Subject: Diaphragm dispensing valve for our dosing cells

We build bench stands and small robot cells that dose instant adhesive, UV adhesive, ink and solvent through a needle. We need an air-operated diaphragm dispensing valve for them, 2,000 a year. In our present valves adhesive creeps into the sliding parts and cures there. In the new one it must stay out of them, and if the barrier fails we want to see it from outside. We flush with acetone and other ketones.

Our controllers send pulses of air at 4 to 6 bar, up to 400 a minute. The valve must open on the lowest pressure and shut against 5 bar of liquid whenever the air is off or fails. Without a needle it should pass 250 ml/min of water at 2 bar. We hope for 5 million shots before the diaphragm is changed.

Operators set the opening by hand, from nothing to full within one turn, with at least ten marked steps. The setting must not wander.

Without needle and hose fittings, the valve may be 30 mm across, 95 mm long and 250 g.

It has to fit the following:
- Bracket: one M5 screw from behind, reaching 5 mm past a round pad 7.5 mm across that stands 3 mm off the plate. Keep hoses off that side.
- Air: M5 fitting, 7.5 mm face, 5 mm stud.
- Liquid: R 1/8 taper fitting for a G 1/8 port, sealed on its thread, entering 6.5 mm.
- Needle: 21 gauge, plastic Luer-lock hub to ISO 80369-7, held so that pressure can't push it off.

The designer's answer:

The valve must shut without air, so a spring closes it and air opens it. Two force balances follow. At 4 bar the air must beat the spring, the seal friction and the diaphragm. With the air off, the spring must beat 5 bar of liquid and the same friction. I put greased O-ring friction at 15 N, an estimate to be measured.

**Keeping adhesive off the piston**

I stack the valve on one axis. At the bottom is a head with the liquid inlet, a conical seat and the Luer outlet. Above it lies the diaphragm, then a cylinder with the air piston, then a cap that holds the spring and sets the lift. The piston's rod pulls a round nose off the seat. All sliding seals are above the diaphragm. The space behind it opens to the front through a 2 mm hole, where liquid shows a torn diaphragm and air a worn rod seal.

The piston bore is 19 mm and the rod bore 7 mm. That gives π/4 × (19² − 7²) = 245 mm², or 98 N at 4 bar. The spring has 1.2 mm wire, 8 mm outside diameter, ten working coils and a free length of 27.8 mm. Its rate is 70,000 × 1.2⁴ / (8 × 6.8³ × 10) = 5.8 N/mm. At the full setting it is 18.1 mm long shut and 17.5 mm open, so it pushes with 56 and 59.5 N. Opening leaves 98 − 59.5 − 15 − 2 = 21 N, with 2 N allowed for bending the diaphragm. A rough beam sum for its rubber web gives nearer 7 N, which would leave 16 N. Liquid at 5 bar acts on an effective circle of about 8.6 mm, which is 29 N. Closing therefore leaves 56 − 29 − 15 = 12 N.

**The part that bends**

The simplest diaphragm is one piece of polyethylene with a thin web turned into it. Between the nose and a 2 mm clamped land inside the screws, the web has about 1.7 mm of free span. At 0.3 mm thick and 0.6 mm of lift its surface strain is 3 × 0.3 × 0.6 / 1.7² = 19 percent, well past yield. At 0.15 mm it would still work near yield and could hardly be turned. Widening the valve to the 30 mm limit adds 1.5 mm of span and brings the strain to about 5 percent. But the effective circle grows to 10.1 mm, the liquid pushes with 40 N, and the spring has 1 N left. A valve scaled to that width also weighs 210 × (30/27)² = 259 g, over the limit.

So I split the diaphragm in three. A moulded rubber ring does the bending, a stiff nose closes the seat, and a stiff rim centres the head. Over the same span, 0.6 mm of lift stretches rubber by about 6 percent. The ring is a perfluoro grade of FKM (FFKM), 75 Shore A, chosen for ketones and acrylates. Its web is 0.8 mm thick between two beads 1.75 mm high. Bending adds to the stretch: the formula above gives 3 × 0.8 × 0.6 / 1.7² = 50 percent at the surface, though it overstates so thick a web. The true strain must be worked out before the mould is ordered.

Each bead sits in a gland 1.4 mm high, so it is squeezed by a fifth. Steel must set that height. If the screws clamped through the polyethylene rim, 0.8 Nm on each would give about 2.7 kN over some 280 mm², or 9 to 10 MPa, and the plastic would creep and release the beads. Instead the head's raised register meets the cylinder directly, on 24 mm² at about 112 MPa. The inner gland is set by a boss on the rod's end, on which the nose seats. But there the shut valve puts 56 N on 5.5 mm² of plastic, again 10 MPa, so the nose needs a wider seat or a steel insert unless a creep sum clears it.

Nose and rim are HDPE of the ultra-high-molecular-weight grade (UHMW). The nose's 4.5 mm ball end meets a 90 degree cone on a circle of 3.2 mm. At 0.6 mm of lift the gap there is about 4.6 mm². The 2 mm bore of the Luer cone has 3.1 mm², so more lift would gain little.

**One turn of the cap**

The lift ends where a washer on the piston meets the sleeve of the cap. The cap thread is M20 × 0.6, so one turn is the whole stroke. M20 × 1, the finest standard pitch, would use only 0.6 of a turn and put marks for 0.05 mm of lift 3.6 mm apart on the 23 mm scale ring. With 0.6 pitch they are 6 mm apart. The thread's lead angle is about half a degree, far inside friction, and a squeezed O-ring adds drag.

The spring stands inside the sleeve and reaches up into the knob. Below the sleeve it would add 17.5 mm and make the valve 99.6 mm long. A circlip over the piston also ends the lift at 0.6 mm and keeps the piston in when the cap is off.

The cap needs an end on its way out as well. Each turn past full costs 3.5 N of closing force. With no stop, the valve would no longer shut against 5 bar after 12 / 3.5 = 3.4 turns, and adhesive or solvent would keep coming out of the needle beside the operator's hands with the air off. So an M2 screw through the cylinder's wall reaches into a groove round the sleeve and stops the cap half a turn past full, where 12 − 0.5 × 3.5 = 10 N is left. Half a turn is 0.3 mm, about twice the scatter of the stroke. The screw comes out with a 0.9 mm key when the cap has to come off, and only once the liquid's pressure is let out.

**Making it**

At 2,000 a year the metal pieces are turned from bar: stainless 316 for the wetted head, 303 for cylinder, piston, sleeve, knob, scale ring and needle nut. Casting would still leave every seat, bore and thread to be cut. Turning asks for seat, lip and register in one chucking, both cylinder bores in one chucking, reliefs behind threads and tapered lead-ins for the O-rings. Nose and rim are turned from rod, since this polyethylene doesn't flow in a mould. The washer is laser-cut from 304 sheet and the spring coiled from 304 wire. Only the rubber ring needs a mould.

Bought parts are three NBR O-rings (15 × 2, 16 × 1.5, 4 × 1.75), a DIN 472 circlip, two M3 × 20 screws, an M3 × 4 set screw, an M2 × 4 stop screw and the needle.

Assembly starts with the O-rings on the piston, which goes into the cylinder from above. Circlip and washer follow. From below come the rubber ring, the nose, screwed home while a screwdriver holds the piston, then the rim, the head and its screws. The spring goes in. The cap, with its scale ring caught between sleeve and knob, is screwed down, closed gently, and the ring is turned to zero and locked. The stop screw goes in flush with the cylinder, with low-strength thread locker on its outer turns only, so that none reaches the sleeve. Needle and nut come last.

**Check against the brief**

- Across: met, 27 mm at the head. Length: met, 82.1 mm at the full setting. Mass: met, about 210 g.
- Opens at 4 bar: met by calculation, 16 N spare at full lift even with 7 N for the web.
- Shuts against 5 bar: met by calculation, with 12 N spare at the full setting and 10 N at the cap's outward stop.
- 250 ml/min of water at 2 bar: met. Through 3.1 mm² it moves at 1.3 m/s, a velocity head of about 0.01 bar.
- 400 shots a minute: to be tested with the customer's controller and hose.
- 5 million shots, and resistance to instant adhesive and ketones: to be tested. This is the main open risk.
- Adhesive kept from the sliding parts, failure visible: met by the layout.
- Setting: twelve steps, met. Full within one turn: only at the drawn sizes, so still open (see the scatter below). Holding it under vibration and against creep of the nose: to be tested.
- Bracket: met. The 8 mm spot face takes the pad, 5.4 mm of thread takes the screw, and the plate clears the head by 0.75 mm. Air enters at the front and liquid at the side.
- Air fitting: met, with the same spot face and thread. Liquid fitting: met, with 8.1 mm of thread.
- Needle: met. A nut holds the hub's flange against about 7 N.

I accept some weak spots. The bead height must hold ±0.1 mm, which is tight for moulded rubber. Full stroke scatters by an estimated 0.14 mm, because the piston's height has no trim. A long stroke puts full up to 0.14 / 0.6 = 0.23 of a turn too far, so the circlip's groove must move down by that 0.14 mm. The scale is read over the air port, as the cylinder has no index line. The inlet is too short for a full-length G 1/8 stud, because the outlet bore lies behind it.

design.py (build123d, millimetres) builds the pieces and their assembly, and ends with product, the parts list, where each made piece names the folder of its shop programs. Its other words: bodies: what moves as one, the first standing still; joins: how the copies of a body hold; joints: a tree, each at 0 in the pose drawn; after: joints that move first; holds_by: the pair that keeps a setting, or hand, or load; flexible: thin and springy; stops: copies that meet at the end of a range; springs: their two ends; order: each copy with the way it comes from, and how far; show: about six seconds of the product at work; stands: false if it is held, hung or bolted down; mounted: what a wall, door or bench holds; bends: pressed aside as the other moves; yearly: how many are made in a year; spec: the ratings, loads, sizes and flows of such a product; tolerances: datums, sizes and fits that matter, by piece.

FILE: design.py
"""Pneumatic diaphragm dispensing valve: air lifts the piston, a spring shuts it, the cap sets the stroke."""
from math import cos, pi, radians, sin, sqrt, tan

from build123d import *


# Heights count from the underside of the head, with the valve shut.
BODY_D = 24
EDGE = 0.3  # broken edges
PLAY = 0.1  # off the shaft of a running fit
M3, M3_PITCH, M3_CORE, M3_CLOSE, M3_CLEAR = 3, 0.5, 2.5, 3.2, 3.4
M5, M5_PITCH, M5_CORE = 5, 0.8, 4.2  # ISO 261 M5: air fitting and mounting screw
G18, G18_PITCH, G18_CORE = 9.73, 0.907, 8.8  # ISO 228 G 1/8: needle nut, and liquid fitting sealed on its thread

# Head
HEAD_D, HEAD_H, HEAD_ROUND = 27, 15, 1.5
HEAD_FOOT_D, HEAD_SLOPE = 12, 20
FLAT_AT, INLET_Z, INLET_MOUTH = 12.3, 9, 10.3
INLET_DEPTH, INLET_THREAD = 9.5, 8.1  # takes 6.5 of a fitting: an R 1/8 taper, or a G 1/8 stud less its seal ring
REGISTER_D, REGISTER_PLAY = 13.8, 0.05  # centred in the rim's bore; carries the diaphragm and bears on the cylinder, steel on steel
LIP_D, LIP_H = 9.8, 0.3  # on the register: keeps the diaphragm's outer bead in
CHAMBER_D, SEAT_APEX = 9, 11.5  # the chamber ends in the 90 degree seat
OUTLET_D, LUER_BORE = 2.2, 2  # stepped bore below the seat
PASSAGE_D, PASSAGE_AT, PASSAGE_TILT, PASSAGE_L = 2, 3.3, 20, 3  # from the seat to the inlet
NECK_D, NECK_L = 8.4, 1.3
RUN_OUT = (G18 - NECK_D) / 2
STUB_L = 7.5
LUER_TIP_D, LUER_TAPER, LUER_END = 3.96, 0.06, 15  # ISO 80369-7 male Luer cone
SCREW_AT, SCREW_SEAT, SCREW_POCKET_D = 8.6, 3.1, 6
SCREWS = [(0, -SCREW_AT), (0, SCREW_AT)]
SCREW_L, SCREW_HEAD_D, SCREW_EDGE, SCREW_KEY = 20, 5.5, 0.5, 2.5  # ISO 4762, tightened to 0.8 Nm

# Diaphragm: a rubber ring that bends, between a stiff rim and a stiff nose
RIM_H = 4
SPIGOT_D, SPIGOT_H = 22, 1  # centres the rim in the cylinder; the shoulder round it carries no clamp load
BEAD_W, BEAD_ROOT = 0.8, 1.3  # each bead's reach from its gland's wall, at its foot and at the web
BEAD_ROOM = 0.6  # each bead leans this far off the wall, which leaves room for its squeeze
BEAD_T, GLAND_H = 1.75, 1.4  # both beads hold +-0.1, are squeezed by a fifth, and are drawn free
WEB, WEB_ROUND = 0.8, 0.8  # arches from bead to bead, and its fillets
GLAND_D, BOSS_D = 12.6, 4  # the glands' walls: a recess in the cylinder and a boss on the rod, whose heights fix the squeeze
GLAND_Z = HEAD_H + RIM_H + SPIGOT_H  # the register seats on the cylinder here, and the nose on the boss
ROOF_Z = GLAND_Z + GLAND_H  # the cylinder bears on the outer bead here, the rod on the inner one
LIP_Z = GLAND_Z + LIP_H
BALL_D, NOSE_THREAD, NOSE_HOLE = 4.5, 5.25, 6  # the nose's ball end and its blind thread
NOSE_D, NOSE_TAPER_L = 6.8, 2  # its top face carries the inner bead
NOSE_FLATS, NOSE_FLATS_Z = 5.5, 17.5  # for a spanner
NOSE_Z = SEAT_APEX + BALL_D / sqrt(2)  # centre of the ball end as it lies in the seat

# Cylinder
CYL_Z, CYL_TOP, CYL_EDGE = HEAD_H + RIM_H, 56, 0.4
AIR_Z, SPOT_D, SPOT_AT = 33, 8, 11.25
VENT_Z, VENT_D, VENT_MOUTH = 26, 2, 2.4  # inspection hole, vents the back of the diaphragm
MOUNT_Z = 26.2  # clears the tip of the rear head screw
PORT_THREAD, PORT_DEPTH = 5.4, 6.7
BORE_D, ROD_BORE_D = 19, 7
LEAD_IN, CLIP_LEAD_IN = (0.5, 1.4), (0.2, 0.55)  # 20 degrees, wider than the O-rings: at both bores and both edges of the circlip's groove
GALLERY_D, GALLERY_Z = 12, 33.5  # leads the air under the piston
BACKING_D, BACKING_SLOPE, BACKING_ROUND = 10.8, 30, 1  # the cone that backs the web against the liquid
BREATHER_D, BREATHER_Z = 7.5, 27.3  # round the rod, from the web to the inspection hole
BACKING_Z = ROOF_Z + (BACKING_D - BREATHER_D) / 2 * tan(radians(BACKING_SLOPE))
CAP_D, CAP_PITCH = 20, 0.6  # cap thread
CAP_CORE, CAP_PLAY = 19.5, 0.04  # crests that let the O-rings pass, and the allowance on each half
RELIEF_D, RELIEF_Z, RELIEF_W = 20.2, 49.6, 1.6  # behind the cap thread
CYL_THREAD, CYL_HOLE = 3.85, 4.6  # for the head screws; the rear core hole just opens into the mount
STROKE = CAP_PITCH  # one turn of the cap

# Piston
DISC_Z, DISC_H, FIT_GAP = 38, 3.5, 0.4  # the seat holds the disc clear of the floor
DISC_TOP = DISC_Z + DISC_H
SHOULDER_D, SHOULDER_Z = 10, 36
ROD_ROUND = 0.2  # on the rod's end face, which clamps and backs the diaphragm
TIP_L, TIP_NECK_D, TIP_NECK_L, PILOT_L = 4.5, 2.3, 1.1, 0.7  # the thread runs right out into its neck
STEM_D, STEM_H, SLOT_W, SLOT_H = 4, 6, 0.8, 1.2

# O-rings as (bore, cord) and their grooves as (diameter, width); a squeeze of 11 to 12 percent keeps their drag low
CAP_RING, CAP_GROOVE, CAP_RING_Z = (15, 2), (15.5, 2.5), 2.2
PISTON_RING, PISTON_GROOVE, PISTON_RING_Z = (16, 1.5), (16.35, 2), DISC_Z + DISC_H / 2
ROD_RING, ROD_GROOVE, ROD_RING_Z = (4, 1.75), (3.9, 2.5), 30.3

# DIN 472 circlip for a 19 bore, and the washer that lies inside it
CLIP_D, CLIP_T, CLIP_GROOVE_W, CLIP_Z = 20, 1, 1.1, DISC_TOP + STROKE  # against the groove's upper wall it stops the piston at full stroke
CLIP_GROOVE_Z = CLIP_Z + CLIP_T - CLIP_GROOVE_W
CLIP_BACK, CLIP_OFFSET, CLIP_GAP = 2.2, 0.5, 3
EYE_D, EYE_HOLE, EYE_AT, EYE_ANGLE = 4, 2, 7.9, 28
WASHER_D, WASHER_T, WASHER_HOLE = 11, 2, 4.3  # clears the circlip's eyes any way round, and keeps the sleeve 0.4 off the circlip at nil stroke

# Cap: sleeve, knob and scale ring; the sleeve's heights count from its stop face
SLEEVE_L, SLEEVE_NECK_D = 19, 16
CAP_THREAD_Z = 8.5
KNOB_H, KNOB_EDGE = 4, 0.5
KNURL_TEETH, KNURL_DEPTH, KNURL_ROOT, KNURL_ANGLE = 54, 0.75, 0.25, 68  # straight vees with sharp crests; their angle is the stock hob's
PLUG_D, PLUG_L = 12, 10
PRESS_L, PLUG_TIGHT = 6, 0.04  # about H7/s8 in the sleeve's neck; under the thread it is only a pilot
POCKET_D, POCKET_L, KNOB_HOLE = 8.5, 8.5, 4
RING_D, RING_H, RING_PLAY = 23, 5, 0.1
TICKS, TICK_LENGTHS = 12, (1.7, 3.2)
TICK_GROOVE = 1.5, 0.15
SET_ANGLE, SET_L, SET_KEY, SET_MOUTH = -15, 4, 1.5, 3.4  # set screw, from the zero tick
TURNED = 294  # degrees that the cap stands out from nil stroke
SETTING = CAP_PITCH * TURNED / 360
CAP_Z = DISC_TOP + WASHER_T + SETTING
STOP_D, STOP_L, STOP_KEY, STOP_MOUTH = 2, 4, 0.9, 2.3  # stop screw, flush in the cylinder's wall: keeps the cap from being screwed out
STOP_Z, STOP_TURNS = 50.1, 1.5  # just below the cap thread; turns from nil stroke, half a turn past full
STOP_OUT = STOP_TURNS * 360 - TURNED
STOP_NECK_D = 15  # groove round the sleeve, whose lower shoulder meets the screw
STOP_SHOULDER_Z = STOP_Z - STOP_D / 2 - (DISC_TOP + WASHER_T + STOP_TURNS * CAP_PITCH)
NECK_Z, SOCKET_Z = SLEEVE_L - RING_H - RING_PLAY, SLEEVE_L - PLUG_L - EDGE

# Spring
SPRING_D, WIRE, COILS, SPRING_FREE = 8, 1.2, 10, 27.8  # 56 N shut, 59.5 N open, 3.5 N less for each further turn of the cap
SPRING_Z = DISC_TOP + WASHER_T
SPRING_L = SETTING + SLEEVE_L - PLUG_L + POCKET_L

# Needle nut and 21 gauge needle; depths below the head
NUT_D, NUT_H, NUT_TOP, NUT_EDGE = 11.8, 10, 3, 0.6
NUT_FLUTES = 10, 3, 0.3  # count, diameter, depth
NUT_THREAD, NUT_BORE_L, NUT_HOLE = 7.6, 9, 6.8
FLANGE_D, FLANGE_T = 7.8, 2
HUB_TOP = NUT_TOP + NUT_BORE_L - FLANGE_T
HUB_DS, HUB_DEPTHS = (6.2, 5.7, 3.1), (18.8, 21.8, 26.2)  # barrel, its end and the nose
HUB_BLEND, RIB_W, RIB_H, RIB_END, HUB_TURN = 2, 0.8, 0.25, 24, 58
TUBE_D, TUBE_BORE, BEAD_H = 0.82, 0.51, 0.7
TUBE_L, TUBE_IN = 25.4, 4.4
DATUM = HUB_DEPTHS[2] + TUBE_L  # the head's underside above the needle's tip

UP = (Align.CENTER, Align.CENTER, Align.MIN)
DOWN = (Align.CENTER, Align.CENTER, Align.MAX)


def section(*corners):
    """Half section through corners (radius, height), or (radius, height, chamfer or fillet, size)."""
    with BuildSketch(mode=Mode.PRIVATE) as half:
        Polygon(*(corner[:2] for corner in corners), align=None)
        for radius, height, finish, size in (corner for corner in corners if len(corner) == 4):
            finish(half.vertices().sort_by_distance((radius, height, 0))[0], size)
    return Plane.XZ * half.sketch


def side(angle, radius, z):
    """Plane on the side of a round piece, facing outward."""
    way = Vector(1, 0).rotate(Axis.Z, angle)
    return Plane(way * radius + (0, 0, z), x_dir=(0, 0, 1), z_dir=way)


def tapped(d, thread, core, depth, mouth=None):
    """Blind tapped hole with a flat floor, at the current locations."""
    Cylinder(d / 2, thread, align=DOWN, mode=Mode.SUBTRACT)
    Cylinder(core / 2, depth, align=DOWN, mode=Mode.SUBTRACT)
    if mouth:
        Cone(0, mouth / 2, mouth / 2, align=DOWN, mode=Mode.SUBTRACT)


def groove(z, size, outer):
    """O-ring groove round a shaft."""
    with BuildSketch(Plane.XY.offset(z), mode=Mode.PRIVATE) as ring:
        Circle(outer / 2)
        Circle(size[0] / 2, mode=Mode.SUBTRACT)
    extrude(ring.sketch, size[1] / 2, both=True, mode=Mode.SUBTRACT)


def flutes(outer, height, count, d, depth, start=0):
    """Round grooves along a cylinder."""
    with PolarLocations(outer / 2 - depth + d / 2, count, start):
        Cylinder(d / 2, height, align=UP, mode=Mode.SUBTRACT)


def luer_r(depth):
    """Radius of the Luer cone at a depth below the head."""
    return (LUER_TIP_D + LUER_TAPER * (LUER_END - depth)) / 2


def passage():
    """Mouth of the slanted passage on the seat cone, facing out of the hole."""
    tilt = radians(PASSAGE_TILT)
    return Plane((-PASSAGE_AT, 0, SEAT_APEX + PASSAGE_AT), z_dir=(sin(tilt), 0, cos(tilt)))


def make_head():
    r, mouth, bore = HEAD_D / 2, CHAMBER_D / 2, OUTLET_D / 2
    register, lip = (REGISTER_D - REGISTER_PLAY) / 2, LIP_D / 2
    rise = (r - HEAD_FOOT_D / 2) * tan(radians(HEAD_SLOPE))
    with BuildPart() as head:
        revolve(section(
            (LUER_BORE / 2, -LUER_END), (luer_r(LUER_END), -LUER_END, fillet, EDGE), (luer_r(STUB_L), -STUB_L),
            (G18 / 2, -STUB_L, chamfer, RUN_OUT), (G18 / 2, -NECK_L - RUN_OUT), (NECK_D / 2, -NECK_L), (NECK_D / 2, 0),
            (HEAD_FOOT_D / 2, 0), (r, rise, fillet, HEAD_ROUND), (r, HEAD_H, fillet, HEAD_ROUND),
            (register, HEAD_H), (register, GLAND_Z), (lip + LIP_H, GLAND_Z),
            (lip, LIP_Z, fillet, EDGE), (mouth, LIP_Z, chamfer, EDGE / 2), (mouth, SEAT_APEX + mouth),
            (bore, SEAT_APEX + bore), (bore, 0), (LUER_BORE / 2, 0)))
        inlet = side(180, FLAT_AT, INLET_Z)
        split(bisect_by=inlet, keep=Keep.BOTTOM)
        with Locations(inlet):
            tapped(G18, INLET_THREAD, G18_CORE, INLET_DEPTH, INLET_MOUTH)
        with Locations(passage()):
            Hole(PASSAGE_D / 2, PASSAGE_L)
        with Locations(*SCREWS):
            Hole(M3_CLEAR / 2)
            Cylinder(SCREW_POCKET_D / 2, SCREW_SEAT, align=UP, mode=Mode.SUBTRACT)
    return head.part


def make_diaphragm():
    inner, outer, back, foot = BOSS_D / 2, GLAND_D / 2, BEAD_T / 2, -BEAD_T / 2
    with BuildPart() as diaphragm:
        revolve(section(
            (inner + BEAD_ROOM, back, fillet, EDGE), (inner, foot, fillet, EDGE), (inner + BEAD_W, foot, fillet, EDGE),
            (inner + BEAD_ROOT, back - WEB, fillet, WEB_ROUND), (outer - BEAD_ROOT, back - WEB, fillet, WEB_ROUND),
            (outer - BEAD_W, foot, fillet, EDGE), (outer, foot, fillet, EDGE), (outer - BEAD_ROOM, back, fillet, EDGE)))
    return diaphragm.part


def make_diaphragm_rim():
    r, bore, spigot, top = BODY_D / 2, REGISTER_D / 2, (SPIGOT_D - REGISTER_PLAY) / 2, RIM_H + SPIGOT_H
    with BuildPart() as rim:
        revolve(section(
            (bore, 0, chamfer, EDGE), (r, 0, chamfer, EDGE), (r, RIM_H - PLAY, chamfer, EDGE),
            (spigot, RIM_H - PLAY), (spigot, top, chamfer, EDGE), (bore, top, chamfer, EDGE / 2)))
        with BuildSketch():  # the screws pass in notches that open into the bore
            SlotCenterToCenter(2 * SCREW_AT, M3_CLOSE, rotation=90)
        extrude(amount=top, mode=Mode.SUBTRACT)
    return rim.part


def make_diaphragm_nose():
    ball, r = BALL_D / 2, NOSE_D / 2
    with BuildPart() as nose:
        revolve(section((0, NOSE_Z), (ball, NOSE_Z), (r, NOSE_Z + NOSE_TAPER_L), (r, GLAND_Z, fillet, EDGE), (0, GLAND_Z)))
        with Locations((0, 0, NOSE_Z)):
            Sphere(ball, arc_size2=0, align=DOWN)
        with Locations((0, 0, GLAND_Z)):
            tapped(M3, NOSE_THREAD, M3_CORE, NOSE_HOLE)
        with Locations((0, 0, NOSE_FLATS_Z)), GridLocations(NOSE_FLATS + r, 0, 2, 1):
            Box(r, NOSE_D, NOSE_FLATS_Z - NOSE_Z, align=DOWN, mode=Mode.SUBTRACT)
    return nose.part


def make_cylinder():
    r, bore, rod, spigot = BODY_D / 2, BORE_D / 2, ROD_BORE_D / 2, SPIGOT_D / 2
    (flare, lead), (lip, ramp) = LEAD_IN, CLIP_LEAD_IN
    floor, clip_top, breather = DISC_Z - FIT_GAP, CLIP_Z + CLIP_T, BREATHER_D / 2
    with BuildPart() as cylinder:
        revolve(section(
            (r, CYL_Z, chamfer, CYL_EDGE), (r, CYL_TOP, chamfer, CYL_EDGE), (CAP_D / 2, CYL_TOP),
            (bore + flare, RELIEF_Z), (bore, RELIEF_Z - lead),
            (bore, clip_top + ramp), (bore + lip, clip_top), (bore + lip, CLIP_GROOVE_Z), (bore, CLIP_GROOVE_Z - ramp),
            (bore, floor), (GALLERY_D / 2, floor), (GALLERY_D / 2, GALLERY_Z), (rod + flare, GALLERY_Z), (rod, GALLERY_Z - lead),
            (rod, BREATHER_Z), (breather, BREATHER_Z), (breather, BACKING_Z, fillet, EDGE), (BACKING_D / 2, ROOF_Z, fillet, BACKING_ROUND),
            (GLAND_D / 2, ROOF_Z), (GLAND_D / 2, GLAND_Z), (spigot, GLAND_Z), (spigot, CYL_Z, chamfer, EDGE / 2)))
        with Locations((0, 0, RELIEF_Z)):
            Cylinder(RELIEF_D / 2, RELIEF_W, align=UP, mode=Mode.SUBTRACT)
        with Locations((0, 0, clip_top)):
            Cylinder(CLIP_D / 2, CLIP_GROOVE_W, align=DOWN, mode=Mode.SUBTRACT)
        with Locations(side(-90, SPOT_AT, AIR_Z), side(90, SPOT_AT, MOUNT_Z)):
            Cylinder(SPOT_D / 2, r - SPOT_AT, align=UP, mode=Mode.SUBTRACT)
            tapped(M5, PORT_THREAD, M5_CORE, PORT_DEPTH)
        with Locations(side(-90, r, VENT_Z)):
            CounterSinkHole(VENT_D / 2, VENT_MOUTH / 2, r, 90)
        with Locations(side(-90, r, STOP_Z)):
            CounterSinkHole(STOP_D / 2, STOP_MOUTH / 2, r, 90)
        with Locations(Plane.XY.offset(GLAND_Z).reverse()), Locations(*SCREWS):
            tapped(M3, CYL_THREAD, M3_CORE, CYL_HOLE)
    return cylinder.part


def make_piston():
    disc, rod, boss, stem = (BORE_D - PLAY) / 2, (ROD_BORE_D - PLAY) / 2, BOSS_D / 2, STEM_D / 2
    core, tip, neck, top = TIP_NECK_D / 2, GLAND_Z - TIP_L, GLAND_Z - TIP_NECK_L, DISC_TOP + STEM_H
    with BuildPart() as piston:
        revolve(section(
            (0, tip - PILOT_L), (core, tip - PILOT_L, chamfer, EDGE), (core, tip), (M3 / 2, tip + M3 / 2 - core),
            (M3 / 2, neck), (core, neck), (core, GLAND_Z), (boss, GLAND_Z), (boss, ROOF_Z), (rod, ROOF_Z, fillet, ROD_ROUND),
            (rod, SHOULDER_Z), (SHOULDER_D / 2, SHOULDER_Z, chamfer, EDGE), (SHOULDER_D / 2, DISC_Z),
            (disc, DISC_Z, chamfer, EDGE / 2), (disc, DISC_TOP, chamfer, EDGE / 2),
            (stem, DISC_TOP), (stem, top, chamfer, EDGE), (0, top)))
        groove(PISTON_RING_Z, PISTON_GROOVE, BORE_D)
        groove(ROD_RING_Z, ROD_GROOVE, ROD_BORE_D)
        with Locations((0, 0, top)):
            Box(2 * STEM_D, SLOT_W, SLOT_H, align=DOWN, mode=Mode.SUBTRACT)
    return piston.part


def make_sleeve():
    land, neck, pocket, plug = (BORE_D - PLAY) / 2, (SLEEVE_NECK_D - RING_PLAY) / 2, POCKET_D / 2, PLUG_D / 2
    start = CAP_D / 2 - land
    with BuildPart() as sleeve:
        revolve(section(
            (pocket, 0), (land, 0, chamfer, EDGE),
            (land, STOP_SHOULDER_Z), (STOP_NECK_D / 2, STOP_SHOULDER_Z), (STOP_NECK_D / 2, CAP_THREAD_Z - start),
            (land, CAP_THREAD_Z - start), (CAP_D / 2, CAP_THREAD_Z), (CAP_D / 2, NECK_Z, chamfer, EDGE),
            (neck, NECK_Z), (neck, SLEEVE_L, chamfer, EDGE), (plug, SLEEVE_L, chamfer, EDGE), (plug, SOCKET_Z), (pocket, SOCKET_Z)))
        groove(CAP_RING_Z, CAP_GROOVE, BORE_D)
    return sleeve.part


def make_knob():
    r, plug, pocket, hole = BODY_D / 2, (PLUG_D + PLUG_TIGHT) / 2, POCKET_D / 2, KNOB_HOLE / 2
    pilot, seat = (PLUG_D - PLAY) / 2, POCKET_L - PLUG_L
    root, mouth = KNURL_ROOT / 2, KNURL_ROOT / 2 + KNURL_DEPTH * tan(radians(KNURL_ANGLE / 2))
    with BuildPart() as knob:
        revolve(section(
            (pocket, -PLUG_L), (pilot, -PLUG_L, chamfer, KNOB_EDGE), (pilot, -PRESS_L - EDGE), (plug, -PRESS_L),
            (plug, 0), (r, 0, chamfer, KNOB_EDGE),
            (r, KNOB_H, chamfer, KNOB_EDGE), (hole, KNOB_H, chamfer, EDGE), (hole, seat), (pocket, seat)))
        with BuildSketch():
            with PolarLocations(r - KNURL_DEPTH, KNURL_TEETH):
                Polygon((0, root), (0, -root), (KNURL_DEPTH, -mouth), (KNURL_DEPTH, mouth), align=None)
        extrude(amount=KNOB_H, mode=Mode.SUBTRACT)
    return knob.part


def make_scale_ring():
    r, bore = RING_D / 2, SLEEVE_NECK_D / 2
    with BuildPart() as ring:
        revolve(section((bore, 0, chamfer, EDGE), (r, 0, chamfer, EDGE), (r, RING_H, chamfer, EDGE), (bore, RING_H)))
        for i, length in enumerate(TICK_LENGTHS):
            flutes(RING_D, length, TICKS // 2, *TICK_GROOVE, i * 360 / TICKS)
        with Locations(side(SET_ANGLE, r, RING_H / 2)):
            CounterSinkHole(M3 / 2, SET_MOUTH / 2, r, 90)
    return ring.part


def make_needle_nut():
    with BuildPart() as nut:
        Cylinder(NUT_D / 2, NUT_H, align=UP)
        fillet(nut.edges().filter_by(GeomType.CIRCLE), NUT_EDGE)
        with Locations((0, 0, NUT_H)):
            tapped(G18, NUT_THREAD, G18_CORE, NUT_BORE_L)
        Hole(NUT_HOLE / 2)
        flutes(NUT_D, NUT_H, *NUT_FLUTES)
    return nut.part


def make_washer():
    with BuildPart() as washer:
        Cylinder(WASHER_D / 2, WASHER_T, align=UP)
        Hole(WASHER_HOLE / 2)
    return washer.part


def make_spring():
    with BuildPart() as spring:
        Cylinder(SPRING_D / 2, SPRING_L, align=UP)
        Hole(SPRING_D / 2 - WIRE)
    return spring.part


def make_circlip():
    with BuildPart() as clip:
        with BuildSketch():
            Circle(CLIP_D / 2)
            with Locations((CLIP_OFFSET, 0)):
                Circle(CLIP_D / 2 - CLIP_BACK + CLIP_OFFSET, mode=Mode.SUBTRACT)
            with Locations((CLIP_D / 2, 0)):
                Rectangle(CLIP_D / 2, 2 * CLIP_GAP, mode=Mode.SUBTRACT)
            with PolarLocations(EYE_AT, 2, -EYE_ANGLE, 2 * EYE_ANGLE, endpoint=True):
                Circle(EYE_D / 2)
                Circle(EYE_HOLE / 2, mode=Mode.SUBTRACT)
        extrude(amount=CLIP_T)
    return clip.part


def make_o_ring(bore, cord):
    with BuildPart() as ring:
        Torus((bore + cord) / 2, cord / 2)
    return ring.part


def make_screw():
    with BuildPart() as screw:
        Cylinder(SCREW_HEAD_D / 2, M3, align=UP)
        chamfer(screw.edges().sort_by(Axis.Z)[-1], SCREW_EDGE)
        Cylinder(M3 / 2, SCREW_L, align=DOWN)
        with BuildSketch(Plane.XY.offset(M3)):
            RegularPolygon(SCREW_KEY / 2, 6, major_radius=False)
        extrude(amount=-M3 / 2, mode=Mode.SUBTRACT)
    return screw.part


def make_set_screw(d=M3, length=SET_L, key=SET_KEY):
    with BuildPart() as screw:
        Cylinder(d / 2, length, align=DOWN)
        chamfer(screw.edges().filter_by(GeomType.CIRCLE), EDGE)
        with BuildSketch():
            RegularPolygon(key / 2, 6, major_radius=False)
        extrude(amount=-key, mode=Mode.SUBTRACT)
    return screw.part

def make_needle_hub():
    (barrel, waist, nose), (waist_z, nose_z, end) = (d / 2 for d in HUB_DS), HUB_DEPTHS
    under, tube = HUB_TOP + FLANGE_T, TUBE_D / 2
    with BuildPart() as hub:
        with BuildSketch(Plane.XZ):
            Polygon((0, -under), (0, -RIB_END), (nose + RIB_H, -RIB_END), (waist + RIB_H, -waist_z), (barrel + RIB_H, -under), align=None)
            mirror(about=Plane.YZ)
        extrude(amount=RIB_W / 2, both=True)
        revolve(section(
            (0, -HUB_TOP), (FLANGE_D / 2, -HUB_TOP), (FLANGE_D / 2, -under), (barrel, -under),
            (waist, -waist_z, fillet, HUB_BLEND), (nose, -nose_z, fillet, HUB_BLEND), (nose, -end),
            (2 * tube, -end - BEAD_H / 3), (tube, -end - BEAD_H), (0, -end - BEAD_H)))
        revolve(section(
            (0, -HUB_TOP), (luer_r(HUB_TOP), -HUB_TOP), (luer_r(waist_z), -waist_z), (tube, TUBE_IN - end),
            (tube, -end - BEAD_H), (0, -end - BEAD_H)), mode=Mode.SUBTRACT)
    return hub.part


def make_needle_tube():
    with BuildPart() as tube:
        Cylinder(TUBE_D / 2, TUBE_L + TUBE_IN, align=UP)
        Hole(TUBE_BORE / 2)
    return tube.part


def at(z, turn=0):
    return Location((0, 0, DATUM + z), (0, 0, turn))

if __name__ == "__main__":
    ring_place = at(CAP_Z + NECK_Z, TURNED - 90)
    screw = make_screw()
    assembly = Compound(children=[
        at(0) * make_cylinder(),  # Cylinder-1
        at(0) * make_head(),  # Head-1
        at(HEAD_H) * make_diaphragm_rim(),  # Diaphragm rim-1
        at(GLAND_Z + GLAND_H / 2) * make_diaphragm(),  # Diaphragm-1
        at(0) * make_diaphragm_nose(),  # Diaphragm nose-1
        *[at(SCREW_SEAT) * Location(place, (180, 0, 0)) * screw for place in SCREWS],  # Head screw
        at(0) * make_piston(),  # Piston-1
        at(PISTON_RING_Z) * make_o_ring(*PISTON_RING),  # Piston O-ring-1
        at(ROD_RING_Z) * make_o_ring(*ROD_RING),  # Rod O-ring-1
        at(CLIP_Z) * make_circlip(),  # Circlip-1
        at(DISC_TOP) * make_washer(),  # Washer-1
        at(SPRING_Z) * make_spring(),  # Spring-1
        at(CAP_Z, TURNED) * make_sleeve(),  # Sleeve-1
        at(CAP_Z + CAP_RING_Z) * make_o_ring(*CAP_RING),  # Cap O-ring-1
        at(CAP_Z + SLEEVE_L, TURNED) * make_knob(),  # Knob-1
        ring_place * make_scale_ring(),  # Scale ring-1
        ring_place * side(SET_ANGLE, (SLEEVE_NECK_D - RING_PLAY) / 2 + SET_L, RING_H / 2).location * make_set_screw(),  # Set screw-1
        at(0) * side(-90, BODY_D / 2, STOP_Z).location * make_set_screw(STOP_D, STOP_L, STOP_KEY),  # Stop screw-1
        at(-NUT_TOP - NUT_H) * make_needle_nut(),  # Needle nut-1
        at(0, HUB_TURN) * make_needle_hub(),  # Needle hub-1
        at(-DATUM) * make_needle_tube(),  # Needle tube-1
    ])


def axis(z):
    return [0, 0, DATUM + z]


def thread(male, d, pitch, z0, z1):
    return {"male": male, "d": d, "pitch": pitch, "from": [0, 0, z0], "to": [0, 0, z1]}


def stainless(folder, grade=303, **more):
    return {"folder": folder, "material": f"stainless steel {grade}", "finish": "stainless steel", **more}


def polyethylene(folder, **more):
    return {"folder": folder, "material": "HDPE", "finish": "black plastic", **more}


def o_ring(size):
    return {"bought": "ORING {}x{}".format(*size), "material": "rubber NBR", "finish": "black rubber"}


AIR_FORCE = 0.4 * pi / 4 * (BORE_D ** 2 - ROD_BORE_D ** 2)  # newtons at 4 bar
SEAL_DRAG, WEB_FORCE, LIQUID_FORCE = 15, 2, 29  # newtons: the greased O-rings, the web at full lift, 5 bar under web and nose
NEEDLE = "dispensing needle 21 gauge x 1 inch, Luer lock"
ABOVE, BELOW = [0, 0, 1], [0, 0, -1]
SET_WAY = [cos(radians(TURNED - 90 + SET_ANGLE)), sin(radians(TURNED - 90 + SET_ANGLE)), 0]

product = {
    "name": "Pneumatic diaphragm dispensing valve",
    "yearly": 2000,
    "pieces": {
        "Cylinder": stainless("cylinder", threads=[thread(False, CAP_D, CAP_PITCH, CYL_TOP, RELIEF_Z + RELIEF_W)]),
        "Head": stainless("head", 316, threads=[thread(True, G18, G18_PITCH, -STUB_L, -NECK_L)]),
        "Diaphragm": {"folder": "diaphragm", "material": "rubber FKM", "finish": "black rubber"},  # the perfluoro grade FFKM, 75 Shore A, for ketones and acrylates
        "Diaphragm rim": polyethylene("diaphragm_rim"),
        "Diaphragm nose": polyethylene("diaphragm_nose", threads=[thread(False, M3, M3_PITCH, GLAND_Z, GLAND_Z - NOSE_THREAD)]),
        "Piston": stainless("piston", threads=[thread(True, M3, M3_PITCH, GLAND_Z - TIP_L, GLAND_Z - TIP_NECK_L)]),
        "Sleeve": stainless("sleeve", threads=[thread(True, CAP_D, CAP_PITCH, CAP_THREAD_Z, NECK_Z)]),
        "Knob": stainless("knob"),
        "Scale ring": stainless("scale_ring"),
        "Needle nut": stainless("needle_nut", threads=[thread(False, G18, G18_PITCH, NUT_H, NUT_H - NUT_THREAD)]),
        "Washer": stainless("washer", 304),
        "Spring": stainless("spring", 304),
        "Head screw": {"bought": f"ISO4762 M3x{SCREW_L}", "material": "stainless steel 304", "finish": "stainless steel"},
        "Set screw": {"bought": f"ISO4026 M3x{SET_L}", "material": "stainless steel 304", "finish": "stainless steel"},
        "Stop screw": {"bought": f"ISO4026 M2x{STOP_L}", "material": "stainless steel 304", "finish": "stainless steel"},
        "Circlip": {"bought": "circlip DIN 472 19 x 1", "material": "stainless spring steel 301", "finish": "stainless steel", "flexible": True},
        "Cap O-ring": o_ring(CAP_RING),
        "Piston O-ring": o_ring(PISTON_RING),
        "Rod O-ring": o_ring(ROD_RING),
        "Needle hub": {"bought": NEEDLE, "material": "PP", "finish": "#7a1fb0 plastic"},  # translucent purple
        "Needle tube": {"bought": NEEDLE, "material": "stainless steel 304", "finish": "stainless steel"},
    },
    "bodies": {
        "frame": ["Cylinder-1"],
        "piston": ["Piston-1", "Piston O-ring-1", "Rod O-ring-1", "Washer-1", "Diaphragm nose-1"],
        "cap": ["Sleeve-1", "Knob-1", "Scale ring-1", "Set screw-1", "Cap O-ring-1"],
    },
    "joins": [["Knob-1", "Sleeve-1", "press"], ["Circlip-1", "Cylinder-1", "snap"]],  # the circlip's 0.1 of end play lies below it, within the stroke
    "tolerances": {"Knob": {"features": [{"at": [(PLUG_D + PLUG_TIGHT) / 2, 0, -PRESS_L / 2], "size": "js8"}]}},  # the press seat, which alone holds the spring
    "joints": [
        {"name": "cap", "type": "screw", "on": "frame", "moves": "cap", "at": axis(CYL_TOP), "axis": ABOVE, "pitch": CAP_PITCH,
         "range": [-TURNED, STOP_OUT], "holds_by": ["Cap O-ring-1", "Cylinder-1"]},
        {"name": "lift", "type": "slide", "on": "frame", "moves": "piston", "at": axis(DISC_Z), "axis": ABOVE,
         "range": [0, STROKE], "after": {"cap": 360 - TURNED}},
    ],
    "stops": [
        {"joint": "cap", "at": -TURNED, "between": ["Sleeve-1", "Washer-1"]},
        {"joint": "cap", "at": STOP_OUT, "between": ["Sleeve-1", "Stop screw-1"]},
        {"joint": "lift", "at": 0, "between": ["Diaphragm nose-1", "Head-1"]},
        {"joint": "lift", "at": STROKE, "between": ["Piston-1", "Circlip-1"]},
        {"joint": "lift", "at": STROKE, "between": ["Washer-1", "Sleeve-1"]},  # sooner, as the cap is screwed in
    ],
    "bends": [["Diaphragm-1", "Diaphragm nose-1"]],  # the nose carries the inner bead up, the outer one stays clamped
    "springs": [{"copy": "Spring-1", "from": ["piston", axis(SPRING_Z)], "to": ["cap", axis(SPRING_Z + SPRING_L)]}],
    "order": [
        {"put": ["Cylinder-1"]},
        {"group": "piston", "steps": [
            {"put": ["Piston-1"]},
            {"put": ["Piston O-ring-1"], "from": ABOVE, "travel": 12},
            {"put": ["Rod O-ring-1"], "from": BELOW, "travel": 20}]},
        {"put": ["@piston"], "from": ABOVE, "travel": 45},
        {"put": ["Circlip-1"], "from": ABOVE, "travel": 58},
        {"put": ["Washer-1"], "from": ABOVE, "travel": 64},
        {"put": ["Diaphragm-1"], "from": BELOW, "travel": 10},
        {"put": ["Diaphragm nose-1"], "from": BELOW, "travel": 10},
        {"put": ["Diaphragm rim-1"], "from": BELOW, "travel": 10},
        {"put": ["Head-1"], "from": BELOW, "travel": 18},
        {"put": ["Head screw-1", "Head screw-2"], "from": BELOW, "travel": 40},
        {"put": ["Spring-1"], "from": ABOVE, "travel": 68},
        {"group": "cap", "steps": [
            {"put": ["Sleeve-1"]},
            {"put": ["Scale ring-1"], "from": ABOVE, "travel": 10},
            {"put": ["Knob-1"], "from": ABOVE, "travel": 22},
            {"put": ["Set screw-1"], "from": SET_WAY, "travel": 8},
            {"put": ["Cap O-ring-1"], "from": BELOW, "travel": 8}]},
        {"put": ["@cap"], "from": ABOVE, "travel": 96},
        {"put": ["Stop screw-1"], "from": [0, -1, 0], "travel": 8},
        {"put": ["Needle hub-1", "Needle tube-1"], "from": BELOW, "travel": 30},
        {"put": ["Needle nut-1"], "from": BELOW, "travel": 80},
    ],
    "show": [
        {"move": {"cap": -TURNED}, "seconds": 1.5},
        {"move": {"cap": 360 - TURNED}, "seconds": 1.7},
        *[{"move": {"lift": lift}, "seconds": 0.4} for lift in (STROKE, 0) * 3],
        {"move": {"cap": 0}, "seconds": 0.5},
    ],
    "stands": False,
    "mounted": ["Cylinder-1"],
    "spec": {
        "size": [None, HEAD_D, None],
        "grams": 205,
        "mates": [["Head-1", "G1/8"], ["Cylinder-1", "M5"]],
        "loads": [{"in": "Cylinder-1", "bar": 6}, {"in": "Head-1", "bar": 5}],
        "work": [{"drive": "lift", "by": "fluid", "out": "lift", "travel": STROKE, "newtons": SEAL_DRAG + WEB_FORCE, "rated": round(AIR_FORCE)},
                 {"drive": "lift", "by": "spring", "out": "lift", "travel": STROKE, "newtons": SEAL_DRAG + LIQUID_FORCE}],
        "flows": [{"of": "adhesive", "bar": 5, "in": [1 - FLAT_AT, 0, DATUM + INLET_Z], "out": axis(1 - LUER_END),
                   "open": {"cap": 360 - TURNED, "lift": STROKE}, "shut": {"lift": 0}, "bore": 0.7}],
    },
}
